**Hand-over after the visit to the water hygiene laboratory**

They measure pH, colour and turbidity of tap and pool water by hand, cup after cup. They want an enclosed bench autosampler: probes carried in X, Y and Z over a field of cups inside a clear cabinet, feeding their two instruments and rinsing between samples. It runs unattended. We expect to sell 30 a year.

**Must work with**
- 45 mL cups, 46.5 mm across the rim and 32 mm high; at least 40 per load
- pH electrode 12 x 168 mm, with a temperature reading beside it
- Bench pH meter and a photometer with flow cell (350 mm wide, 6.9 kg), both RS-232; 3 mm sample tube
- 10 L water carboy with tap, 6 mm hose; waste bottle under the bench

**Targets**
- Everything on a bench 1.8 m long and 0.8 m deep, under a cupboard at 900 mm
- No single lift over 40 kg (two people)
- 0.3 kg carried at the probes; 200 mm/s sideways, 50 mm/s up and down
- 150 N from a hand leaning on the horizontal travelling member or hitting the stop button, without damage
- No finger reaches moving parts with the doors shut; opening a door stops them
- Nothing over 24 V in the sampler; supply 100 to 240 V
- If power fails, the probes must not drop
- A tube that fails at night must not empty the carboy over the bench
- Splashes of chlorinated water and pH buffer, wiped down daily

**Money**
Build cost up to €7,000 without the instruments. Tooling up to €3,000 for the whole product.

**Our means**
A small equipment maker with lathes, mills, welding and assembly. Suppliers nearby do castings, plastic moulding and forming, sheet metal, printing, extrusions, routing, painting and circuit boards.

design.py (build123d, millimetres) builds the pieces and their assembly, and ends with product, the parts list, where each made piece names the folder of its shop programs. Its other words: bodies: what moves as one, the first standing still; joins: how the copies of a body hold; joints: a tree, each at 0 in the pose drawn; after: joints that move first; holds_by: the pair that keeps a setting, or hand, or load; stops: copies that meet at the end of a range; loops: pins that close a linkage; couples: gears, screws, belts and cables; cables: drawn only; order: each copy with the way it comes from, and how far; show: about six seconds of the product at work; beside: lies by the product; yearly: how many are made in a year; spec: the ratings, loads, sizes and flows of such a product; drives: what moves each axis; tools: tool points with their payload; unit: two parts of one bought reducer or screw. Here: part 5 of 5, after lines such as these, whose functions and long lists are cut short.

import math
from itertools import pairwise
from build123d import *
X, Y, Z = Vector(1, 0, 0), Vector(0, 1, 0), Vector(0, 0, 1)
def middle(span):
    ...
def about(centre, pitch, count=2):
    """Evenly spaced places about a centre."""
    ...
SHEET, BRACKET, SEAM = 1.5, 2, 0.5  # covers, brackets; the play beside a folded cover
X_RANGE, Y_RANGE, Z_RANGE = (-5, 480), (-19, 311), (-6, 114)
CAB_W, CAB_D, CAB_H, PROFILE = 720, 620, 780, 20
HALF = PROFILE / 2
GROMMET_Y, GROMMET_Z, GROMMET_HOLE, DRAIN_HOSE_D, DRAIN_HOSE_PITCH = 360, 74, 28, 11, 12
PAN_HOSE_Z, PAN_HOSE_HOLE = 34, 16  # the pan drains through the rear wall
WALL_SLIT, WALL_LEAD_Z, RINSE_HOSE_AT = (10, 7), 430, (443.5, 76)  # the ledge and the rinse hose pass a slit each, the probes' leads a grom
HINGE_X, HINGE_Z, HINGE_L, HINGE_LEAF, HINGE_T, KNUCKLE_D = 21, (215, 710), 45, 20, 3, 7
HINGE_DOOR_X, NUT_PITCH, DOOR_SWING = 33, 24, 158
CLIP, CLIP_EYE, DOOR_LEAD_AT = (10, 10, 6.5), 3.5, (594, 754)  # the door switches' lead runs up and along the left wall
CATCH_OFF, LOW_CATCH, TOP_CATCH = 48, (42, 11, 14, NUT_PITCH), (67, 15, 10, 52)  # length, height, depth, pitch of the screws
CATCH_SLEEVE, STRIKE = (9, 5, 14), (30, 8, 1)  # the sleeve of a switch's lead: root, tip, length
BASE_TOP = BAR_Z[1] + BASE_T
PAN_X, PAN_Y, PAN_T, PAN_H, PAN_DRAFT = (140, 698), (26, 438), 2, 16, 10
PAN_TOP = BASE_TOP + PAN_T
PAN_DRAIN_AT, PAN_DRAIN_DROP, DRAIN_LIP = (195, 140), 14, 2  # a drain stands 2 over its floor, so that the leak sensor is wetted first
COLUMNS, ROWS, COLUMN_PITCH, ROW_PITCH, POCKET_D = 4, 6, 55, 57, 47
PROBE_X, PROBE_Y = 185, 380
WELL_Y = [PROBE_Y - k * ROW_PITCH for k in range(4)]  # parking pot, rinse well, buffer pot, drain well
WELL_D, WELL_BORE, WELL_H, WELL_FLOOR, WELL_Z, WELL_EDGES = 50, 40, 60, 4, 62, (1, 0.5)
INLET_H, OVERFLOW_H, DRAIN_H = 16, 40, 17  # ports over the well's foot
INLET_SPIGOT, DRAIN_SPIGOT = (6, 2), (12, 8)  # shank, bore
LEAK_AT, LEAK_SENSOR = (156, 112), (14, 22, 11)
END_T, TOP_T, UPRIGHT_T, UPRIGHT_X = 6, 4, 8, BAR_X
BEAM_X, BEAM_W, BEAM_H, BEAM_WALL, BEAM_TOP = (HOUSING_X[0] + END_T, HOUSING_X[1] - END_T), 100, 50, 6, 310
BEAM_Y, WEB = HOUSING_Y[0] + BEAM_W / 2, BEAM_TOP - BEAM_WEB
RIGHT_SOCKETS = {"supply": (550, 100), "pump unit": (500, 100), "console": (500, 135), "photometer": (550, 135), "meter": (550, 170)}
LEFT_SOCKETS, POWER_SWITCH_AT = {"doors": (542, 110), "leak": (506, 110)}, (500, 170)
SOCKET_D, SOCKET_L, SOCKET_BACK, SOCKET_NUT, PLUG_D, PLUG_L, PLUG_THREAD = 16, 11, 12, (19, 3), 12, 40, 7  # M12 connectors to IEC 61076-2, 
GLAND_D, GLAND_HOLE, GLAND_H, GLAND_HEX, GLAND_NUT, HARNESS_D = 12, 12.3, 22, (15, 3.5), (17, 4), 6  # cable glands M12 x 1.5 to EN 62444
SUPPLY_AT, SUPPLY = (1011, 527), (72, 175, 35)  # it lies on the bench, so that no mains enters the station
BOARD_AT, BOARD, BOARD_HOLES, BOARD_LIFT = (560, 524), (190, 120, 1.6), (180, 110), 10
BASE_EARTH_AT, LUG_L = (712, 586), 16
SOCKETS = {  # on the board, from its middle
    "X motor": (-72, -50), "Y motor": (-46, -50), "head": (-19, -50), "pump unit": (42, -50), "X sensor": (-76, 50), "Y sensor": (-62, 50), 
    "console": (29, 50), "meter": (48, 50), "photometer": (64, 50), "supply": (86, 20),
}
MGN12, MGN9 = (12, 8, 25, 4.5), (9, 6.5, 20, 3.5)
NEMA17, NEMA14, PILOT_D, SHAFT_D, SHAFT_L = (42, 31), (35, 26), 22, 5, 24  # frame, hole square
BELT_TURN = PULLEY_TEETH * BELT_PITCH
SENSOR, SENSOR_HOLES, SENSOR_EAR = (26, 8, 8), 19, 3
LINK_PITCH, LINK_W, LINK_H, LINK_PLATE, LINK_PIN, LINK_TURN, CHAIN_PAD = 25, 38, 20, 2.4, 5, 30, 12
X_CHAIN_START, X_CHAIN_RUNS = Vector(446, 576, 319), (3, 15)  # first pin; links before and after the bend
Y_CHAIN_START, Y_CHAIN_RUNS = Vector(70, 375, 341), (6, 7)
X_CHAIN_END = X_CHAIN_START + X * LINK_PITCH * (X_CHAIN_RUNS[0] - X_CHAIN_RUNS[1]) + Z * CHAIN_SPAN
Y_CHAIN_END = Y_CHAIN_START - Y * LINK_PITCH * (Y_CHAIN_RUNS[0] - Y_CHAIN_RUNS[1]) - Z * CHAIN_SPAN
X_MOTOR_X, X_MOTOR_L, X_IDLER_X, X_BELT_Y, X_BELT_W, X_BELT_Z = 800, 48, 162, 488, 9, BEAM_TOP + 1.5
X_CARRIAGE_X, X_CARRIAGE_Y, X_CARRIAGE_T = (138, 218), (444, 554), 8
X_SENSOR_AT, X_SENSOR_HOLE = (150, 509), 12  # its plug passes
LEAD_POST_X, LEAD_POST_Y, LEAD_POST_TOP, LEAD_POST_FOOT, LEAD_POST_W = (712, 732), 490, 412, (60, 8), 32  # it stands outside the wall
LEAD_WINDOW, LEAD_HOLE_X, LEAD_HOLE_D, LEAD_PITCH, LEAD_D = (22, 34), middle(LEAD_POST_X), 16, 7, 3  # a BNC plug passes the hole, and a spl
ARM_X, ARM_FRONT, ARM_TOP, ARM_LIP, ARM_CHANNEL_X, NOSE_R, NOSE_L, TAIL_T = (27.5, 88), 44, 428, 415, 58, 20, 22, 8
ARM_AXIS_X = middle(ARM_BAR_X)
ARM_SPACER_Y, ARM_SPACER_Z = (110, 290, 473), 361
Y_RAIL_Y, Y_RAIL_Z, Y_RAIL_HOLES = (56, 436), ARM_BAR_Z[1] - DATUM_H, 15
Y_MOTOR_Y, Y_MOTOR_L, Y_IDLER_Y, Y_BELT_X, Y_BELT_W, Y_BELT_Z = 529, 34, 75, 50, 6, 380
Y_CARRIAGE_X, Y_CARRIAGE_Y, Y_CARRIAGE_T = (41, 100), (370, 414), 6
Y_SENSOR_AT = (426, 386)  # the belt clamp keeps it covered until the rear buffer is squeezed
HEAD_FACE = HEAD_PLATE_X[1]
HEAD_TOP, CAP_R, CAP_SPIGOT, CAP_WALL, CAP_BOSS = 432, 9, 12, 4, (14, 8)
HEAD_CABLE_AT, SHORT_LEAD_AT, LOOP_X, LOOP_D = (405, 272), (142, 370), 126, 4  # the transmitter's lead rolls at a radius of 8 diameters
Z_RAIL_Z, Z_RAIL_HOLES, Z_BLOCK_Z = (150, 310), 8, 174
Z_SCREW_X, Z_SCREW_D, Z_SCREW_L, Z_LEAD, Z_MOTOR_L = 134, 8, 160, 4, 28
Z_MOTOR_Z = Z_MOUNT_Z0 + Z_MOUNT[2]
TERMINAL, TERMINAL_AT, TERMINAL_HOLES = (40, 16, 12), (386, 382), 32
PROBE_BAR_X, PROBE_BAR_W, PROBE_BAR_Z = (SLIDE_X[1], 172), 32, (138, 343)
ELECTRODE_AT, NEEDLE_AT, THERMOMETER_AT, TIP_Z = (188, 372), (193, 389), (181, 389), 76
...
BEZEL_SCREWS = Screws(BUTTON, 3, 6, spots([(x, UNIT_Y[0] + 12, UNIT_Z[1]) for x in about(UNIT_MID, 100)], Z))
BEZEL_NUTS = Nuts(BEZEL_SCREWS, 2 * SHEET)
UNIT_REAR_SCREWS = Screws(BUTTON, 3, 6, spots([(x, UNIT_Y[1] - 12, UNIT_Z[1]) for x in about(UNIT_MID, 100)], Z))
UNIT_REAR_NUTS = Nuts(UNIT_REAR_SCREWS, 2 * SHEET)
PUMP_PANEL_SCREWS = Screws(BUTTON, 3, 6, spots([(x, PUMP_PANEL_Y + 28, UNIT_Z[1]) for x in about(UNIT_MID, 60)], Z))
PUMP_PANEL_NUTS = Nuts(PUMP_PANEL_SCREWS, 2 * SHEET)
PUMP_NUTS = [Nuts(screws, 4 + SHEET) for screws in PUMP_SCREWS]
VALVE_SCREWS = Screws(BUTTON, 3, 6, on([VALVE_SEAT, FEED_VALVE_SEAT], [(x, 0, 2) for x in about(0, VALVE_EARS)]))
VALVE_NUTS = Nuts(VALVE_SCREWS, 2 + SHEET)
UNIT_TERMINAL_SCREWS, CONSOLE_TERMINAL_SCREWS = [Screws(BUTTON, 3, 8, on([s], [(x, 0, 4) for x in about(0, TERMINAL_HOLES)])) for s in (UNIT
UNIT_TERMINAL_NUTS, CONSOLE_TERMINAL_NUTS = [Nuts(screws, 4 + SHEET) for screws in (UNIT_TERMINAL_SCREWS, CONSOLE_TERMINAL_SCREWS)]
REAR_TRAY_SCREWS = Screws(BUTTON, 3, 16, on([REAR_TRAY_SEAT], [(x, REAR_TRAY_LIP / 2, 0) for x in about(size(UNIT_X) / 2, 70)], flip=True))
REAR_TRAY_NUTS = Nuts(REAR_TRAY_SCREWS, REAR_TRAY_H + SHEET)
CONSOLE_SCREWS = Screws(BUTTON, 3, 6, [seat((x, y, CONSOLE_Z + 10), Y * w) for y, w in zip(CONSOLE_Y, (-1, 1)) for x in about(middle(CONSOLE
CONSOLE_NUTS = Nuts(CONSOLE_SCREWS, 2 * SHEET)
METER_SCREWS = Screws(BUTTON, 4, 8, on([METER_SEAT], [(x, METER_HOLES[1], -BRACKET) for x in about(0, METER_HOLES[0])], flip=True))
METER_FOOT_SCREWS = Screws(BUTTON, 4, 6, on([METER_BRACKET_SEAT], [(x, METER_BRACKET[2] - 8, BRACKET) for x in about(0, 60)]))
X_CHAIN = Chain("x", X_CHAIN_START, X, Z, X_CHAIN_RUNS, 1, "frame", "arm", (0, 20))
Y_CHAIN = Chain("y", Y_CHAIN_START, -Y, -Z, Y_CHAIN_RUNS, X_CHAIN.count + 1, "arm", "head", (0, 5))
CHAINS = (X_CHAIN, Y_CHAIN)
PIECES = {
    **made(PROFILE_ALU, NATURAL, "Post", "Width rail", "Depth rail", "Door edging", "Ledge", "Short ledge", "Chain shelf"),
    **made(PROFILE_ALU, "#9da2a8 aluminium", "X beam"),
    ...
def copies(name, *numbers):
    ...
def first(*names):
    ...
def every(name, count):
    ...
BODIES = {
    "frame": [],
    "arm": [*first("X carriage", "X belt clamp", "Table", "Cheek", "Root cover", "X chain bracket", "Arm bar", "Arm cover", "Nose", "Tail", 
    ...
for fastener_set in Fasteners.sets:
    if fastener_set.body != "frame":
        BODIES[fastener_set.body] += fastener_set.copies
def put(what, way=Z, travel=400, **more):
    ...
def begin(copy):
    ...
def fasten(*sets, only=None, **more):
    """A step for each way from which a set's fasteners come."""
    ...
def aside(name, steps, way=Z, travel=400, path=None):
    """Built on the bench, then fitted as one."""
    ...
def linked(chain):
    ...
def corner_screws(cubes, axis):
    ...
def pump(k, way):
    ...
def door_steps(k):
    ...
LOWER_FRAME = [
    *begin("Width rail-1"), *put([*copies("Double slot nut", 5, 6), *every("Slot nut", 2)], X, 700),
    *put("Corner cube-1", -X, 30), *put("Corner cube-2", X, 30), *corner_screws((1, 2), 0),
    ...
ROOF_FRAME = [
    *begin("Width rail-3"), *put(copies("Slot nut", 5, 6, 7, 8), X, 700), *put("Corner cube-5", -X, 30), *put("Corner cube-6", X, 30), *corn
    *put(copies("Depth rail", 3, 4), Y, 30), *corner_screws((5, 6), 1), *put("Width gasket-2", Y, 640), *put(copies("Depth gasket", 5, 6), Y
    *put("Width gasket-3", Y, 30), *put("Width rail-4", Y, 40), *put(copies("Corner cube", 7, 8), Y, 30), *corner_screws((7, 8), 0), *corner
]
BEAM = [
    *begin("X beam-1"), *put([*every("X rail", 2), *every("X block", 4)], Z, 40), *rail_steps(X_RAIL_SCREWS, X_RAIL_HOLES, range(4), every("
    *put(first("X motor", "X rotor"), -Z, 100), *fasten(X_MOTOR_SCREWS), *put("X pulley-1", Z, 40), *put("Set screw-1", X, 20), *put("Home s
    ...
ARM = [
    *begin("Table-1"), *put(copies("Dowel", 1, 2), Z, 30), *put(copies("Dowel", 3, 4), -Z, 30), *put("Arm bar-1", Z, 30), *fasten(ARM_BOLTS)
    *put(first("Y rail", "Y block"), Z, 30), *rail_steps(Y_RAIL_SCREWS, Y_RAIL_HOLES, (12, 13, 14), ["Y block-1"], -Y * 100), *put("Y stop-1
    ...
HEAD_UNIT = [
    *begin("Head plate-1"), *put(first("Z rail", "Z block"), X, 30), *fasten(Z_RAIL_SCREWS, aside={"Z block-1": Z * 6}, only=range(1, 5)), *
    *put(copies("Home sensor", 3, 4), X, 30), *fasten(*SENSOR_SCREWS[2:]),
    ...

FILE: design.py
SAMPLER = [
    *begin("Base plate-1"), *put(first("Left end plate", "Right end plate"), Z, 30), *fasten(END_SCREWS),
    *put([*every("Side bar", 2), "Cross bar-1"], -Z, 30), *fasten(BAR_SCREWS, CROSS_SCREWS), *put(every("Upright", 2), Z, 30), *fasten(UPRIGHT_SCREWS), *put(every("Foot", 4), -Z, 30),
    *put(["Toothed washer-1", *every("Board spacer", 6)]), *put(first("Earth lug", "Controller board")), *fasten(EARTH_SCREW, BOARD_SCREWS),
    *put(copies("Signal socket", 4, 5), X, 40), *put(copies("Socket nut", 6, 7), -X, 20),
    *aside("connector panel", [*begin("Connector panel-1"), *put([*first("Supply socket", "Pump socket"), *every("Signal socket", 3)], -X, 30), *put([*every("Socket nut", 5), "Rocker switch-2"], X, 30)], X, 40),
    *fasten(PANEL_SCREWS), *aside("beam", BEAM), *fasten(BEAM_SCREWS, JACK_SCREW), *put("Buffer-1", Z, 30),
    *aside("X carriage", [*begin("X carriage-1"), *put("X belt clamp-1", -Z, 20), *fasten(X_CLAMP_SCREWS)], Z, 60), *fasten(X_BLOCK_SCREWS),
    *aside("front cover", [*begin("Front cover-1"), *fasten(SERVICE_NUTS, SHORT_LEDGE_NUTS)], path=[-Y * 20, Z * 320]),
    *fasten(FRONT_COVER_SCREWS), *put("Slot guard-1", -Y, 20), *fasten(SLOT_GUARD_SCREWS), *put("Rear cover-1", Y, 60), *fasten(REAR_COVER_SCREWS),
    *aside("top cover", [*begin("Top cover-1"), *put("Slot lip-1", -Z, 20)], Z, 120), *fasten(TOP_COVER_SCREWS, COVER_POST_SCREW),
    *put(first("Lead post", "Chain guard"), Z, 100), *fasten(LEAD_POST_SCREWS, CHAIN_GUARD_SCREWS), *put("Split grommet-1", Z, 30),
    *aside("pan", [*begin("Drip pan-1"), *put([*every("Rack pin", len(RACK_PINS)), "Pan drain-1"], -Z, 30), *put(first("Well holder", "Leak sensor"), Z, 30)]), *put(every("Pot", 2)),
    *aside("rinse well", [*begin("Rinse well-1"), *put(first("Inlet barb", "Drain barb"), -X, 20)]), *aside("drain well", [*begin("Drain well-1"), *put("Drain barb-2", -X, 20)]), *put(copies("Thumbscrew", 2, 3), -X, 20),
    *aside("arm", ARM, Z, 200), *fasten(TABLE_SCREWS), *put("Root cover-1", Z, 100), *fasten(ROOT_FRONT_SCREWS, ROOT_TOP_SCREWS),
    *aside("head", HEAD_UNIT, X, 200), *fasten(HEAD_SCREWS), *put("Arm cover-1", -X, 100), *fasten(ARM_COVER_SCREWS),
    *aside("nose", [*begin("Nose-1"), *put("Buffer-3", Y, 40)], -Y, 40), *fasten(NOSE_SCREWS), *linked(X_CHAIN), *linked(Y_CHAIN),
    *aside("probes", [*begin("Collar-1"), *put(first("Sample needle", "Temperature probe"), Z, 200), *put(first("Electrode", "Electrode cap"), Z, 200), *put("Thumbscrew-1", -Y, 20)]),
]
PUMP_PANEL = [
    *begin("Pump panel-1"), *fasten(PUMP_PANEL_NUTS, PUMP_NUTS[0]), *put(copies("Grommet", 4, 5, 6), -Y, 60),
    *aside("pump tray", [*begin("Pump tray-1"), *put(["Tray drain-1", "Leak sensor-2"], Z, 100)], path=[-Y * 0.5, Z * 200]), *pump(1, -Y), *put(every("Pump union", 2), X, 20),
]

PUMP_UNIT = [
    *begin("Pump unit chassis-1"), *fasten(HOOD_NUTS, UNIT_REAR_NUTS, PUMP_NUTS[1], VALVE_NUTS, UNIT_TERMINAL_NUTS), {"put": REAR_TRAY_NUTS.copies, "path": [Z * 20, -Y * 40, Z * 200]},
    *put(every("Pump unit foot", 4), -Z, 20), *put("Terminal block-2", Z, 200), *fasten(UNIT_TERMINAL_SCREWS),
    *put(first("Stop button", "Rocker switch"), -Y, 60), *put("Stop button nut-1", Y, 50), *pump(2, Y), *put(first("Hose union", "Feed tee"), X, 20),
    *put([*first("Pinch valve", "Feed valve", "Cable gland"), *every("Valve tube", 2), "Grommet-7"], Y, 60), *fasten(VALVE_SCREWS), *put(copies("Valve union", 1, 3), -X, 20), *put(copies("Valve union", 2, 4), X, 20), {"put": ["Gland nut-1"], "path": [-Y * 60, Z * 200]},
    *aside("rear tray", [*begin("Rear tray-1"), *put("Leak sensor-3", Z, 20)], -Z, 40), *fasten(REAR_TRAY_SCREWS),
    *aside("hood", [*begin("Pump unit hood-1"), *aside("pump panel", PUMP_PANEL, -Y, 140), *fasten(PUMP_PANEL_SCREWS), *put(copies("Grommet", 2, 3), X, 20)], Z, 200), *fasten(HOOD_SCREWS, UNIT_REAR_SCREWS),
    *aside("bezel", [*begin("Pump unit bezel-1"), *fasten(BEZEL_NUTS), *put("Pump window-1", Y, 40), *put("Window knob-1", -Y, 20)], -Y, 60), *fasten(BEZEL_SCREWS),
]
CONSOLE = [
    *begin("Console base-1"), *fasten(CONSOLE_NUTS, CONSOLE_TERMINAL_NUTS), *put(every("Console foot", 4), -Z, 20), *put("Terminal block-3", Z, 120), *fasten(CONSOLE_TERMINAL_SCREWS),
    *aside("console shell", [*begin("Console shell-1"), *put("Touch panel-1", TOUCH_SEAT.z_axis.direction, 40), *put("Sample counter-1", -Y, 30), *put("Console gland-1", Y, 20), *put("Gland nut-3", -Y, 20)], Z, 140), *fasten(CONSOLE_SCREWS),
]


def rack_steps(k):
    mine = range(6 * k - 6, 6 * k)
    return aside(f"rack {k}", [*begin(f"Rack floor-{k}"), *put(copies("Rack spacer", *[n + 1 for n in mine]), Z, 20), *fasten(RACK_FLOOR_SCREWS, only=mine), *put(f"Rack top-{k}", Z, 20), *fasten(RACK_TOP_SCREWS, only=mine)], Z, 800)


ORDER = [
    {"group": "lower frame", "steps": LOWER_FRAME}, {"put": ["@lower frame"]}, *aside("sampler", SAMPLER, Z, 800), *fasten(BAR_RAIL_SCREWS),
    *rack_steps(1), *rack_steps(2), *put(every("Cup", len(CUPS_AT)), Z, 800), *put(every("Lower catch", 2), Z, 800), *fasten(LOW_CATCH_SCREWS),
    *aside("left wall", [*begin("Left wall-1"), *put("Wall grommet-1", -X, 20), *put(every("Cable clip", len(CLIP_SEATS)), X, 20)], Z, 800), *put("Right wall-1", Z, 800),
    *put("Split grommet-2", X, 30), *put("Short ledge-1", X, 200), *fasten(SHORT_LEDGE_SCREWS),
    *aside("rear wall", [*begin("Rear wall-1"), *put("Drain grommet-1", Y, 20)], Z, 800), *put(["Width gasket-1", *copies("Depth gasket", 3, 4)], Z, 30),
    *aside("roof", [*ROOF_FRAME, *put(every("Door switch catch", 2), -Z, 30), *fasten(TOP_CATCH_SCREWS)], Z, 60), *corner_screws((5, 6, 7, 8), 2),
    *[step for copy, (_, s) in zip(every("Cube cap", len(CUBE_CAPS)), CUBE_CAPS) for step in put(copy, s.z_axis.direction, 10)], *put(copies("Signal plug", 4, 5), -X, 20),
    *aside("service cover", [*begin("Service cover-1"), *fasten(LEDGE_NUTS), *put("Ledge-1", -Y, 20), *fasten(LEDGE_SCREWS)], path=[Z * 40, -Y * 480]), *fasten(SERVICE_SCREWS),
    *door_steps(1), *door_steps(2), *fasten(HINGE_POST_SCREWS),
    *aside("meter", [*begin("Meter bracket-1"), *put(first("Meter", "Meter screen"), METER_SEAT.z_axis.direction, 40), *fasten(METER_SCREWS)], Z, 500), *fasten(METER_FOOT_SCREWS),
    *aside("pump unit", PUMP_UNIT, Z, 800), *aside("console", CONSOLE, Z, 700),
    *put(first("Photometer", "Photometer foot", "Photometer screen", "Photometer readout"), Z, 800), *put(first("Carboy", "Carboy cap", "Carboy tap", "Tap lever"), Z, 800), *put(first("Hose coupling", "Water filter", "Tube tee"), Z, 800),
    *put("Power supply-1", Z, 800), *put([*first("Supply plug", "Pump plug"), *every("Signal plug", 3)], X, 20), *put("Bench anchor-1", -X, 30), *put("Bench anchor-2", X, 30),
]

JOINS = [
    *[[nut, sheet, "press"] for nuts, sheet in (
        (SERVICE_NUTS, "Front cover-1"), (SHORT_LEDGE_NUTS, "Front cover-1"), (LEDGE_NUTS, "Service cover-1"), (X_MOVING_NUTS, "X chain bracket-1"), (Y_MOVING_NUTS, "Y chain bracket-1"), (BEZEL_NUTS, "Pump unit bezel-1"),
        (PUMP_PANEL_NUTS, "Pump panel-1"), (PUMP_NUTS[0], "Pump panel-1"), (CONSOLE_NUTS, "Console base-1"), (CONSOLE_TERMINAL_NUTS, "Console base-1"),
        *[(n, "Pump unit chassis-1") for n in (HOOD_NUTS, UNIT_REAR_NUTS, PUMP_NUTS[1], VALVE_NUTS, UNIT_TERMINAL_NUTS, REAR_TRAY_NUTS)]) for nut in nuts.copies],
    *[[pin, "Table-1", "press"] for pin in every("Dowel", 4)], *[[f"Cube cap-{n}", f"Corner cube-{k}", "press"] for n, (k, _) in enumerate(CUBE_CAPS, 1)], ["Split grommet-1", "Lead post-1", "press"], ["Split grommet-2", "Right wall-1", "press"],
    *[[f"Valve union-{k}", f"Valve tube-{(k + 1) // 2}", "press"] for k in range(1, 5)], *[[union, "Pump tube-1", "press"] for union in every("Pump union", 2)],
    *[[union, "Pump tube-2", "press"] for union in first("Hose union", "Feed tee")],
    *[[copy, "Drip pan-1", "glue"] for copy in (*every("Rack pin", len(RACK_PINS)), "Pan drain-1")],  # solvent cement, which also seals
    ["Pump tray-1", "Pump panel-1", "glue"], ["Tray drain-1", "Pump tray-1", "glue"], ["Leak sensor-2", "Pump tray-1", "glue"], ["Leak sensor-3", "Rear tray-1", "glue"], ["Window knob-1", "Pump window-1", "glue"],
    *[[f"Buffer-{k}", f"{name}-1", "glue"] for k, name in enumerate(("Left end plate", "X stop", "Nose", "Y stop", "Splash plate", "Z motor mount"), 1)],
    *[[foot, "Pump unit chassis-1", "glue"] for foot in every("Pump unit foot", 4)], *[[foot, "Console base-1", "glue"] for foot in every("Console foot", 4)],
    *[[f"Door edging-{k}", f"Door-{k}", "glue"] for k in (1, 2)], *[[f"Strike-{k}", f"Door-{(k + 1) // 2}", "glue"] for k in range(1, 5)],
    *[[f"{a}-1", f"{b}-1", "glue"] for a, b in (("Slot lip", "Top cover"), ("Well holder", "Drip pan"), ("Leak sensor", "Drip pan"), ("Pump window", "Pump unit bezel"), ("Touch panel", "Console shell"), ("Sample counter", "Console shell"))],
    *[[clip, "Left wall-1", "glue"] for clip in every("Cable clip", len(CLIP_SEATS))],
    ["Bench anchor-1", "Depth rail-1", "glue"], ["Bench anchor-2", "Pump unit chassis-1", "glue"],
    ["Inlet barb-1", "Rinse well-1", "weld"], ["Drain barb-1", "Rinse well-1", "weld"], ["Drain barb-2", "Drain well-1", "weld"],
    *[[f"{a}-1", f"{b}-1", "snap"] for a, b in (("Wall grommet", "Left wall"), ("Drain grommet", "Rear wall"), ("Rocker switch", "Pump unit chassis"))], ["Rocker switch-2", "Connector panel-1", "snap"],
    *[[f"Grommet-{k}", f"{sheet}-1", "snap"] for k, sheet in enumerate(("Upper head cover", *["Pump unit hood"] * 2, *["Pump panel"] * 3, "Pump unit chassis"), 1)],
    *[[pot, "Well holder-1", "rests"] for pot in every("Pot", 2)],
    *[[f"Rack floor-{k}", "Drip pan-1", "rests"] for k in (1, 2)], *[[cup, f"Rack floor-{k // (COLUMNS * ROWS) + 1}", "rests"] for k, cup in enumerate(every("Cup", len(CUPS_AT)))],
    ["Drip pan-1", "Base plate-1", "rests"], ["Collar-1", "Probe holder-1", "rests"], *[[foot, "Pump unit hood-1", "rests"] for foot in every("Console foot", 4)],
]


# ---------------------------------------------------------------- Cables and tubes
def run(body, d, *corners_at):
    """Points and directions along straight legs, with bends of over three diameters."""
    points = [Vector(p) for p in corners_at]
    ways = [(b - a).normalized() for a, b in pairwise(points)]
    through = [[body, points[0], ways[0]]]
    for p, before, after in zip(points[1:], ways, ways[1:]):
        reach = 3.3 * d * math.tan(math.radians(before.get_angle(after) / 2))
        through += [[body, p - before * reach, before], [body, p + after * reach, after]]
    return [*through, [body, points[-1], ways[-1]]]


def sweep_through(body, *points):
    """A free curve through points."""
    points = [Vector(p) for p in points]
    return [[body, p, (points[min(k + 1, len(points) - 1)] - points[max(k - 1, 0)]).normalized()] for k, p in enumerate(points)]


def cable(d, *legs, finish="black rubber"):
    return {"d": d, "finish": finish, "through": [point for leg in legs for point in leg]}


def wire(body, d, *points, finish="black rubber"):
    return cable(d, run(body, d, *points), finish=finish)


def socket(name, height):
    """From a socket on the board straight up."""
    x, y = Vector(BOARD_AT).X + SOCKETS[name][0], Vector(BOARD_AT).Y + SOCKETS[name][1]
    return (x, y, BASE_TOP + BOARD_LIFT + BOARD[2]), (x, y, height)


def into_x_chain(name, d, aside_by, height):
    y = X_CHAIN_START.Y - aside_by
    return run("frame", d, *socket(name, height), (375, y, height), (375, y, X_CHAIN_START.Z), (425, y, X_CHAIN_START.Z)) + X_CHAIN.carries(aside_by)


def behind(name):
    """Where the lead leaves the back of a panel socket."""
    return (SOCKET_SEATS[name] * Pos(0, 0, -SOCKET_BACK)).position


def to_panel(name, d):
    """From a socket on the board through the right upright to its panel socket."""
    y, z = RIGHT_SOCKETS[name]
    return wire("frame", d, *socket(name, z), (UPRIGHT_X[1] - 24, y, z), behind(name))


def from_plug(name, straight, shift=Vector()):
    """The first leg of a lead, from the tail of its plug."""
    return [(SOCKET_SEATS[name] * Pos(0, 0, SOCKET_L + PLUG_L + k)).position + shift for k in (0, straight)]


def mouth(end, beyond):
    """A point on the axis of a union."""
    return (end * Pos(0, 0, beyond)).position


GREEN, RED, GREY, TUBE, HOSE, CHAIN_TOP = "#58a032 rubber", "#b3161c rubber", "#8d9093 rubber", "#e8e8e2 plastic", "#c9cdcf rubber", X_CHAIN_END.Z
PUMP_Y, RINSE_Y = PUMP_PANEL_Y - PUMP_TUBE_UP, UNIT_Y[1] + PUMP_TUBE_UP
LEAD_Y, UNIT_TERMINAL_TOP = about(LEAD_POST_Y, LEAD_PITCH), UNIT_Z[0] + SHEET + TERMINAL[2]
HEAD_TERMINAL_X, HEAD_TERMINAL_Z, CONSOLE_POLES = HEAD_FACE + TERMINAL[2], TERMINAL_AT[1], mouth(CONSOLE_TERMINAL_SEAT, TERMINAL[2])
SUPPLY_FRONT, SUPPLY_REAR = [Vector(SUPPLY_AT[0], y, SUPPLY[2] / 2) for y in about(SUPPLY_AT[1], SUPPLY[1] + 20)]
SUPPLY_IN, SWITCH_BACK, BOARD_IN = behind("supply"), (POWER_SWITCH_SEAT * Pos(0, 0, -17)).position, Vector(socket("supply", 0)[0])
WATER_IN, WATER_OUT, SAMPLE_IN, SAMPLE_OUT = [mouth(end, PUSH_IN[1]) for end in VALVE_ENDS]
LOOP_START, LOOP_SPAN = Vector(LOOP_X, PROBE_Y, HEAD_TOP + 5), Vector(PROBE_PLUG_SEAT.position.X - LOOP_X, PROBE_BOX_Y - PROBE_Y)
FILTER_IN, FILTER_OUT = [Vector(*FILTER_AT, FILTER_FOOT[1] / 2) - way * FILTER_PORT for way in (Y, X)]
FEED_OUT, FEED_IN = [Vector(x, RINSE_Y, RINSE_Z[0]) for x in about(FEED_VALVE_X, VALVE_HEAD[0] + 2)]
FEED_BRANCH = mouth(FEED_TEE_SEAT, FEED_TEE[0] / 2) - Z * FEED_TEE[1]
PAN_HOSE_Y = PAN_Y[1] - 7.4
CATCH_LEADS = [(s * Pos(TOP_CATCH[0] / 2 + CATCH_SLEEVE[2], 0, TOP_CATCH[2] / 2)).position for s in TOP_CATCH_SEATS]

# Rails: mains 100-240 V 1.9 A ends in the sealed adapter on the bench; the station holds nothing over 24 V.
#   24 V 6.3 A from the adapter through the supply socket, the power switch and a 5 A fuse to the board; the adapter's earth goes to a stud on the base, on a toothed washer.
#   5 V 1 A from the converter on the board, and 3.3 V from its regulator.
#   Only wide copper lies straight behind the 5 A fuse; the adapter's full current warms it by under 30 K.
#   Each thin branch has a resettable fuse, which trips at twice its rating: stop loop and both trays' sensors 0.2 A (load 0.09),
#   the pan's sensor 0.2 A (0.02), console 0.5 A (0.17), both valves 0.5 A (0.29), the converter 0.5 A (0.05), and the 5 V of the sensors and the transmitter 0.2 A (0.07).
#   Motor 24 V, up to 4 A, behind the force-guided relays K1 and K2 in series and the soft start Q2. Their coils are fed through the stop button, the rocker and all four
#   door switches in series; they stay off until the console's start key is pressed, and the controller reads their contacts and the motor rail.
# X motor 1.5 A: driver A1, its own lead. Y motor 1.2 A: driver A2, X chain. Z motor 1 A: driver A3, head cable through both chains.
# Sample and rinse pumps 1.2 A each: drivers A4 and A5, pump harness. Each has its own enable line and carries current only while it turns, 15 s in 90, which warms it by 13 K at most.
# Pinch valve 0.17 A and feed valve 0.13 A: transistors Q3 and Q4, pump harness; the feed is open only while water is drawn. Stop button, rocker and both trays' leak sensors: pump harness.
# X sensor, the pan's leak sensor, door switches: their own leads. Y sensor: input, X chain. Both Z sensors and the Pt1000 transmitter: inputs, head cable. Any leak sensor stops the pumps and shuts the feed.
# Touch panel 24 V 3 W and sample counter 24 V 1 W: the console's lead, to a terminal block that gives both their supply and the controller's serial line; each heeds its own address.
# Every outside lead unplugs at a panel socket; on the signal sockets each voltage has a pin of its own, so a swapped plug does no harm.
CABLES = [
    wire("frame", 7, SUPPLY_REAR, SUPPLY_REAR + Y * 45, (1100, 676, 3.5), (1450, 676, 3.5)),  # to the wall socket
    wire("frame", 5.5, *from_plug("supply", 42), (965, 470, 30), SUPPLY_FRONT + (-46, -24, 0), SUPPLY_FRONT - Y * 24, SUPPLY_FRONT),
    wire("frame", 2.2, SUPPLY_IN + (0, -3, 2), SUPPLY_IN + (-28, -3, 2), SWITCH_BACK + (-24, 2, 0), SWITCH_BACK + Y * 2, finish=RED),
    wire("frame", 2.2, SWITCH_BACK - Y * 2, (700, SWITCH_BACK.Y - 2, SWITCH_BACK.Z), (BOARD_IN.X, BOARD_IN.Y - 2, SWITCH_BACK.Z), BOARD_IN - Y * 2, finish=RED),
    wire("frame", 2.2, SUPPLY_IN + Z * 2, (BOARD_IN.X, BOARD_IN.Y + 2, SUPPLY_IN.Z + 2), BOARD_IN + Y * 2),
    wire("frame", 2.2, SUPPLY_IN + (0, 2, -2), SUPPLY_IN + (-30, 2, -2), (760, BASE_EARTH_AT[1], 59), (EARTH_SEAT * Pos(LUG_L, 0, 3)).position, finish=GREEN),
    to_panel("pump unit", 6), to_panel("console", 4), to_panel("photometer", 4), to_panel("meter", 4),
    wire("frame", 3, *socket("doors", behind("doors").Z), (530, *LEFT_SOCKETS["doors"]), behind("doors"), finish=GREY),
    wire("frame", 3, *socket("leak", 125), (470, behind("leak").Y, 125), (180, *LEFT_SOCKETS["leak"]), behind("leak"), finish=GREY),
    wire("frame", 4.5, *socket("X motor", 205), (660, 486, 205), (770, 486, 205), (X_MOTOR_X, 464.5, 205), (X_MOTOR_X, 464.5, WEB - X_MOTOR_L)),
    wire("frame", 3, *socket("X sensor", 140), (*X_SENSOR_AT, 215), (*X_SENSOR_AT, BEAM_TOP)),
    cable(4.5, into_x_chain("Y motor", 4.5, 8, 190), run("arm", 4.5, (125, 568, CHAIN_TOP), (72, 568, CHAIN_TOP), (72, 500, 412)),
          sweep_through("arm", (72, 484, 408), (77, 468, 401), (92, 463, 396), (101, 476, 387), (95, 492, Y_BELT_Z), (94, Y_MOTOR_Y - NEMA17[0] / 2 - 5, Y_BELT_Z))),
    cable(3, into_x_chain("Y sensor", 3, 0, 160), run("arm", 3, (125, 576, CHAIN_TOP), (57, 576, CHAIN_TOP), (57, 480, 412), (57, 455, Y_SENSOR_AT[1]), (62, Y_SENSOR_AT[0] + SENSOR[0] / 2, Y_SENSOR_AT[1]))),
    cable(5.5, into_x_chain("head", 5.5, -8, 175),
          run("arm", 5.5, (125, 584, CHAIN_TOP), (40, 584, CHAIN_TOP), (40, 500, 412), (36, 432, 400), (38, 432, Y_CHAIN_START.Z), (70, 428, Y_CHAIN_START.Z), (70, 395, Y_CHAIN_START.Z)), Y_CHAIN.carries(0),
          sweep_through("head", (70, 400, Y_CHAIN_END.Z), (70, 416, 250), (74, 418, 266), (84, 408, 272), (96, *HEAD_CABLE_AT), (112, 406, 278), (120, 407, 300), (120, 407, 362), (117, 400, 378), (HEAD_TERMINAL_X, 395, HEAD_TERMINAL_Z))),
    wire("head", 3, (HEAD_TERMINAL_X, 390, HEAD_TERMINAL_Z), (Z_SCREW_X, 390, HEAD_TERMINAL_Z), (Z_SCREW_X, 400, 375), (Z_SCREW_X, 400, Z_MOTOR_Z + Z_MOTOR_L)),
    wire("head", 2.5, (106, 397, 374), (106, 406, 360), (106, 406, 318), (104, 397, 307)),
    cable(3, sweep_through("head", (HEAD_TERMINAL_X, 378, HEAD_TERMINAL_Z), (128, 376, 380), (SHORT_LEAD_AT[0], 367, 373), (SHORT_LEAD_AT[0], 358, SHORT_LEAD_AT[1]), (SHORT_LEAD_AT[0], 349, 358), (140, 351, 330), (138, 355, 299),
                           (134, 355, 250), (114, 355, 208), (104, 357, 190), (104, 363, 176))),
    # Between the gland and the plug's sleeve the transmitter's lead is 170 long, which gives a half circle at every height of the slide
    cable(LOOP_D, run("head", LOOP_D, (HEAD_TERMINAL_X, 384, HEAD_TERMINAL_Z + 5), (LOOP_X, PROBE_Y, HEAD_TERMINAL_Z + 5), LOOP_START),
          [["slide", LOOP_START + LOOP_SPAN / 2 + Z * LOOP_SPAN.length / 2, LOOP_SPAN.normalized()], ["slide", LOOP_START + LOOP_SPAN, -Z], ["slide", mouth(PROBE_PLUG_SEAT, PROBE_PLUG[1]), -Z]]),
    wire("slide", 2, (*THERMOMETER_AT, FERRULE_NUT_Z + FERRULE_NUT_H), (*THERMOMETER_AT, 268), (184, PROBE_BOX_Y, 290), (184, PROBE_BOX_Y, PROBE_BAR_Z[1] - PROBE_BOX[2])),
    # The door switches: out to the top catches and back from the lower ones; the upper pair is linked behind its rail, the lower in its slot
    wire("frame", 3, *from_plug("doors", 20, Z * 1.6), (52, DOOR_LEAD_AT[0], 112), (DOOR_LEAD_X, DOOR_LEAD_AT[0], 112), (DOOR_LEAD_X, *DOOR_LEAD_AT), (DOOR_LEAD_X, 30, DOOR_LEAD_AT[1]),
         (60, HALF, 758), (240, HALF, 758), CATCH_LEADS[0] - X * 8, CATCH_LEADS[0], finish=GREY),
    wire("frame", 3, *from_plug("doors", 40, -Z * 1.6), (23, 520, 1.5), (23, 26, 1.5), (240, 26, 1.5), (256, 26, 25), (272, 13, 25), (CATCH_X[0] - LOW_CATCH[0] / 2, 13, 25)),
    wire("frame", 3, CATCH_LEADS[1], CATCH_LEADS[1] + X * 11, (CATCH_LEADS[1].X + 11, 30, 760), (CATCH_X[0], 30, 760), CATCH_LEADS[0] + (TOP_CATCH[0] / 2 + CATCH_SLEEVE[2], TOP_CATCH[2] / 2, -2)),
    wire("frame", 3, (CATCH_X[0] + 18, HALF, PROFILE - 1.5), (CATCH_X[1] - 18, HALF, PROFILE - 1.5), finish=GREY),
    wire("frame", 3, *from_plug("leak", 20), (53, 470, 80), (121, 425, 58), (121, 140, 58), (121, LEAK_AT[1], 82), (*LEAK_AT, 82), (*LEAK_AT, PAN_TOP + LEAK_SENSOR[2]), finish=GREY),
    wire("frame", HARNESS_D, *from_plug("pump unit", 26), (949, 430, 60), mouth(UNIT_GLAND_SEAT, 60), mouth(UNIT_GLAND_SEAT, UNIT_TERMINAL_AT[1] - UNIT_Y[1]),
         *[(x, UNIT_TERMINAL_AT[1], UNIT_TERMINAL_TOP - 3) for x in (UNIT_GLAND_AT[0], 782.5)]),
    wire("frame", CONSOLE_LEAD_D, *from_plug("console", 20), (932, 400, 190), (middle(CONSOLE_X), 300, CONSOLE_Z + 35), (middle(CONSOLE_X), CONSOLE_TERMINAL_Y, CONSOLE_Z + 35), CONSOLE_POLES),
    wire("frame", 3, CONSOLE_POLES - X * 8, CONSOLE_POLES + (-8, 0, 30), (TOUCH_SEAT * Pos(-8, 5, -16)).position),
    wire("frame", 2.5, CONSOLE_POLES + X * 8, (CONSOLE_POLES.X + 8, CONSOLE_TERMINAL_Y, DISPLAY_AT[1]), mouth(DISPLAY_SEAT, -14)),
    wire("frame", 4, *from_plug("meter", 20), (940, 608, 185), (858, 608, 215), (858, 608, 400), (872, 530, 400), (872, 508, 404)),
    wire("frame", 4, *from_plug("photometer", 60), (1040, 540, 90), (1094, 540, 90)),
    *[wire("frame", d, (x, UNIT_TERMINAL_AT[1], UNIT_TERMINAL_TOP), *points) for d, x, points in (
        (2.5, 758.5, [(758.5, 230, 70), (TRAY_LEAK_AT[0], 130, TRAY_LEAD_Z), (*TRAY_LEAK_AT, TRAY_LEAD_Z), (*TRAY_LEAK_AT, TRAY_FLOOR + LEAK_SENSOR[2])]),
        (4, 762, [(762, 230, SAMPLE_PUMP_AT[1]), (SAMPLE_PUMP_AT[0], 160, SAMPLE_PUMP_AT[1] + 12), (SAMPLE_PUMP_AT[0], PUMP_PANEL_Y + PUMP_MOTOR_L, SAMPLE_PUMP_AT[1] + 12)]),
        (4, 768, [(768, 230, RINSE_PUMP_AT[1] - 12), (768, UNIT_Y[1] - PUMP_MOTOR_L, RINSE_PUMP_AT[1] - 12)]),
        (3, 773, [(773, 230, STOP_AT[1]), (STOP_AT[0], 100, STOP_AT[1]), (STOP_AT[0], UNIT_Y[0] + 36, STOP_AT[1])]),
        (3, 777, [(777, 230, 46), (ROCKER_AT[0], 100, ROCKER_AT[1]), (ROCKER_AT[0], UNIT_Y[0] + 17, ROCKER_AT[1])]),
        (3, 781, [(781, 230, VALVE_AT[1]), (VALVE_AT[0], 260, VALVE_AT[1]), (VALVE_AT[0], UNIT_Y[1] - 38, VALVE_AT[1])]))],
    wire("frame", 3, (775, 236, UNIT_TERMINAL_TOP), (775, 236, RINSE_Z[0]), (FEED_VALVE_X, 266, RINSE_Z[0]), mouth(FEED_VALVE_SEAT, -38)),
    wire("frame", 2.5, (759, 236, UNIT_TERMINAL_TOP), (759, 236, UNIT_GLAND_AT[1]), mouth(GROMMET_SEATS[6], -40), (*REAR_LEAK_AT, UNIT_GLAND_AT[1]), mouth(LEAK_SEATS[2], LEAK_SENSOR[2])),
    # The electrode's lead and the sample tube arch over the racks, and through the wall to the lead post
    cable(3, sweep_through("slide", (*ELECTRODE_AT, TIP_Z + ELECTRODE_L + ELECTRODE_CAP[1]), (190, 373, 296), (222, 378, 329)),
          sweep_through("frame", (420, 410, 523), (470, 425, 597), (508, 440, 624), (560, 452, 595), (621, 465, 550), (672, 480, 468), (688, LEAD_Y[0], WALL_LEAD_Z))[:-1],
          run("frame", 3, (CAB_W - PROFILE, LEAD_Y[0], WALL_LEAD_Z), (LEAD_HOLE_X, LEAD_Y[0], WALL_LEAD_Z), (LEAD_HOLE_X, LEAD_Y[0], 372), (742, LEAD_Y[0] + 6, 372), (762, 520, 385), (764, 505, 398))),
    cable(3, sweep_through("slide", (*NEEDLE_AT, FERRULE_NUT_Z + FERRULE_NUT_H), (198, 389, 290), (226, 390, 326)),
          sweep_through("frame", (422, 415, 521), (472, 430, 595), (508, 445, 621), (560, 458, 592), (621, 472, 547), (672, 490, 466), (688, LEAD_Y[1], WALL_LEAD_Z))[:-1],
          run("frame", 3, (CAB_W - PROFILE, LEAD_Y[1], WALL_LEAD_Z), (LEAD_HOLE_X, LEAD_Y[1], WALL_LEAD_Z), (LEAD_HOLE_X, LEAD_Y[1], 364), (742, LEAD_Y[1], 364), (742, 475, 346), (736, 440, 346), (736, 420, 200), SAMPLE_IN - X * 18, SAMPLE_IN), finish=TUBE),
    # The valve opens either the sample tube or the water tube; behind it they join, and go on to the flow cell
    wire("frame", 3, SAMPLE_OUT, SAMPLE_OUT + X * 16, (903, TUBE_TEE_AT[1], TUBE_TEE_D / 2), (TUBE_TEE_AT[0] - TUBE_TEE_L / 2, TUBE_TEE_AT[1], TUBE_TEE_D / 2), finish=TUBE),
    wire("frame", 3, WATER_OUT, WATER_OUT + X * 18, (TUBE_TEE_AT[0] - 25, 312, 20), (TUBE_TEE_AT[0], 312, TUBE_TEE_D / 2), (TUBE_TEE_AT[0], TUBE_TEE_AT[1] - TUBE_TEE_L / 2, TUBE_TEE_D / 2), finish=TUBE),
    wire("frame", 3, (TUBE_TEE_AT[0] + TUBE_TEE_L / 2, TUBE_TEE_AT[1], TUBE_TEE_D / 2), (970, TUBE_TEE_AT[1], TUBE_TEE_D / 2), (1040, 350, 75), (1091, 350, 75), finish=TUBE),
    # Flow cell to the sample pump, and on toward the waste bottle under the bench, which is left off
    wire("frame", 3, (1091, 335, 90), (1040, 335, 90), (900, SIDE_HOLE_Y, PUMP_Z[1]), (TUBE_HOLE_X, SIDE_HOLE_Y, PUMP_Z[1]), (TUBE_HOLE_X, PUMP_Y, PUMP_Z[1]), mouth(PUMP_ENDS[1], PUSH_IN[1]), finish=TUBE),
    wire("frame", 3, mouth(PUMP_ENDS[0], PUSH_IN[1]), (TUBE_HOLE_X, PUMP_Y, PUMP_Z[0]), (TUBE_HOLE_X, SIDE_HOLE_Y, PUMP_Z[0]), (890, SIDE_HOLE_Y, PUMP_Z[0]), (1085, 285, 24), (1108, 236, 2), (1134, 196, 2), (1184, 228, 2), (1228, 264, 2), (1450, 264, 2), finish=TUBE),

    # Carboy, filter and feed valve; behind it a branch to the pinch valve, and the rinse pump
    cable(HOSE_D, [["frame", (CARBOY_AT[0] - 100, CARBOY_AT[1] - TAP_REACH, TAP_Z), -X], ["frame", (COUPLING_AT[0] + COUPLING_L / 2, COUPLING_AT[1], FITTING_D / 2), -X]], finish=HOSE),
    cable(HOSE_D, [["frame", (COUPLING_AT[0] - COUPLING_L / 2, COUPLING_AT[1], FITTING_D / 2), -X]], sweep_through("frame", (1100, 46, 5), (1047, 34, 5), (1003, 66, 5), (992, 125, 5), (1012, 195, 5), FILTER_IN)[1:-1],
          run("frame", HOSE_D, FILTER_IN - Y * 12, FILTER_IN), finish=HOSE),
    wire("frame", HOSE_D, FILTER_OUT, FILTER_OUT - X * 26, FEED_IN + X * 60, FEED_IN, finish=HOSE),
    wire("frame", PUMP_TUBE_D, FEED_OUT, mouth(FEED_TEE_SEAT, FEED_TEE[0]), finish=HOSE),
    wire("frame", 3, FEED_BRANCH, FEED_BRANCH - Z * 14, (WATER_IN.X - 14, WATER_IN.Y, FEED_BRANCH.Z - 14), WATER_IN - X * 14, WATER_IN, finish=TUBE),
    # Inside the cabinet the rinse hose lies in the pan, and its only joint is over the pan
    wire("frame", PUMP_TUBE_D, mouth(PUMP_ENDS[2], UNION_COLLAR), mouth(PUMP_ENDS[2], 30), (834, 400, 130), (760, *RINSE_HOSE_AT), (700, *RINSE_HOSE_AT), (665, 433, 75), (630, PAN_HOSE_Y, 61), (200, PAN_HOSE_Y, 61),
         (160, PAN_HOSE_Y, 78), (128, PAN_HOSE_Y, 78), (128, WELL_Y[1], WELL_Z + INLET_H), (PORT_X - 3, WELL_Y[1], WELL_Z + INLET_H), finish=HOSE),
    # The pan drains under the base and through the rear wall
    wire("frame", DRAIN_HOSE_D, PAN_DRAIN_SEAT.position + (0, DRAIN_SPIGOT[0] / 2, -PAN_DRAIN_DROP), (PAN_DRAIN_AT[0], 200, BASE_TOP - PAN_DRAIN_DROP), (PAN_DRAIN_AT[0], 570, PAN_HOSE_Z),
         (PAN_DRAIN_AT[0], 640, PAN_HOSE_Z), (PAN_DRAIN_AT[0], 690, DRAIN_HOSE_D / 2), finish=HOSE),
    # Both wells drain with a steady fall through the left wall, toward the same bottle
    *[cable(DRAIN_HOSE_D, [["frame", (PORT_X - 12, y, WELL_Z + h), -X], ["frame", (PROFILE, GROMMET_Y + k, GROMMET_Z), -X], ["frame", (0, GROMMET_Y + k, GROMMET_Z), -X]],
            sweep_through("frame", (0, GROMMET_Y + k, GROMMET_Z), (-100, 325 + k, 58), (-150 - k, 290 + k, 28), (-155 - 2 * k, 200, DRAIN_HOSE_D / 2))[1:], finish=HOSE)
      for y, h, k in zip(WELL_Y[1::2], (OVERFLOW_H, DRAIN_H), about(0, -DRAIN_HOSE_PITCH))],
]


# ---------------------------------------------------------------- Product
def travel(start, end, speed):
    seconds, marks = max(abs(b - a) for a, b in zip(start, end)) / speed, {1}
    for a, b in zip(start, end):
        marks |= {round((s - a) / (b - a), 6) for s in range(-LINK_PITCH, X_RANGE[1], 2 * LINK_PITCH) if min(a, b) < s < max(a, b)}
    steps = []
    for before, share in pairwise([0, *sorted(marks)]):
        x, y = [a + (b - a) * share for a, b in zip(start, end)]
        steps.append({"move": {"x": x, "y": y, **X_CHAIN.pose(x), **Y_CHAIN.pose(y)}, "seconds": seconds * (share - before), "steady": True})
    return steps


SPEED, Z_SPEED, PUMP_SPEED, LIFT = 200, 50, 900, 62
SAMPLE = (CUPS_AT[25][0] - PROBE_X, PROBE_Y - CUPS_AT[25][1])
RINSE = (0, ROW_PITCH)

product = {
    "name": "Enclosed XYZ water-sample station",
    "yearly": 30,
    "pieces": PIECES,
    "bodies": BODIES,
    "joins": JOINS,
    "joints": [
        {"name": "x", "type": "slide", "on": "frame", "moves": "arm", "at": [middle(X_CARRIAGE_X), BEAM_Y, BEAM_TOP + MGN12[1]], "axis": X, "range": X_RANGE, "after": {"z": LIFT}},
        {"name": "y", "type": "slide", "on": "arm", "moves": "head", "at": [ARM_AXIS_X, middle(Y_CARRIAGE_Y), Y_RAIL_Z + MGN12[1]], "axis": -Y, "range": Y_RANGE, "after": {"z": LIFT}},
        {"name": "z", "type": "slide", "on": "head", "moves": "slide", "at": [HEAD_FACE + MGN9[1], PROBE_Y, Z_BLOCK_Z], "axis": Z, "range": Z_RANGE},
        *[{"name": name, "type": "hinge", "on": base, "moves": name, "at": s.position, "axis": axis} for name, base, s, axis in (
            ("x rotor", "frame", X_PULLEY_SEAT, Z), ("x idler", "frame", X_IDLER_SEAT, Z), ("y rotor", "arm", Y_PULLEY_SEAT, X), ("y idler", "arm", Y_IDLER_SEAT, X),
            ("z screw", "head", Z_MOTOR_SEAT, Z), ("sample pump", "frame", PUMP_SEATS[0], -Y), ("rinse pump", "frame", PUMP_SEATS[1], Y))],
        *[{"name": door, "type": "hinge", "on": "frame", "moves": door, "at": [side(HINGE_X, way), -KNUCKLE_D / 2, middle(HINGE_Z)], "axis": -Z * way, "range": [0, DOOR_SWING], "holds_by": "hand"} for door, way in SIDES.items()],
        *X_CHAIN.hinges(), *Y_CHAIN.hinges(),
    ],
    "stops": [{"joint": door, "at": 0, "between": [f"Strike-{2 * k}", f"Door switch catch-{k}"]} for k, door in enumerate(SIDES, 1)],
    "loops": [chain.loop() for chain in CHAINS],
    "couples": [
        *[c for a in "xy" for c in (
            {"follows": f"{a} rotor", "drive": a, "ratio": 360 / BELT_TURN, "between": first(f"{a.upper()} pulley", f"{a.upper()} belt clamp"), "belt": f"{a.upper()} belt-1"},
            {"follows": f"{a} idler", "drive": f"{a} rotor", "between": first(f"{a.upper()} idler", f"{a.upper()} pulley"), "belt": f"{a.upper()} belt-1"})],
        {"follows": "z screw", "drive": "z", "ratio": -360 / Z_LEAD, "between": first("Z lead screw", "Z nut"), "unit": True},
    ],
    # Peak is the holding torque through the pulley's 6.37 radius, or through the screw at 35%; rated is the pull-out torque at speed.
    "drives": [
        {"joint": "x", "by": first("X motor", "X rotor"), "rated": 40, "peak": 70, "speed": SPEED},
        {"joint": "y", "by": first("Y motor", "Y rotor"), "rated": 22, "peak": 39, "speed": SPEED},
        {"joint": "z", "by": first("Z motor", "Z lead screw"), "rated": 45, "peak": 80, "speed": Z_SPEED},
        *[{"joint": name, "by": [f"Pump body-{k}", f"Pump rotor-{k}"], "rated": 0.25, "peak": 0.45, "speed": PUMP_SPEED} for k, name in enumerate(("sample pump", "rinse pump"), 1)],
    ],
    "tools": [{"on": "Probe holder-1", "at": [PROBE_X, PROBE_Y, TIP_Z], "payload_kg": 0.3}],
    "cables": CABLES,
    "order": ORDER,
    "beside": first("Pump unit chassis", "Power supply", "Photometer", "Carboy", "Hose coupling", "Water filter", "Tube tee"),
    "show": [
        {"move": {"z": LIFT}, "seconds": LIFT / Z_SPEED}, *travel((0, 0), SAMPLE, SPEED), {"move": {"z": -4}, "seconds": LIFT / Z_SPEED},
        {"move": {"sample pump": 540}, "seconds": 0.6, "steady": True}, {"move": {"z": LIFT}, "seconds": LIFT / Z_SPEED},
        *travel(SAMPLE, RINSE, SPEED), {"move": {"z": 0, "rinse pump": 720}, "seconds": LIFT / Z_SPEED},
    ],
    "spec": {"grams": 44000, "size": [None, None, CAB_H], "volts": 100, "watts": 150,
             "loads": [{"on": "Arm bar-1", "newtons": 150, "way": -Z, "at": [ARM_AXIS_X, Y_RAIL_Y[0], Y_RAIL_Z]}, {"on": "Stop button-1", "newtons": 150, "way": Y},  # a hand
                       {"on": "Arm cover-1", "newtons": 150, "way": -Z, "at": [middle(ARM_X), ARM_SPACER_Y[0], ARM_TOP]}],
             "flows": [{"of": "water", "bar": 0.5, "in": [*NEEDLE_AT, TIP_Z + 1], "out": [*NEEDLE_AT, FERRULE_NUT_Z + FERRULE_NUT_H - 1], "bore": 1.5}]},
}
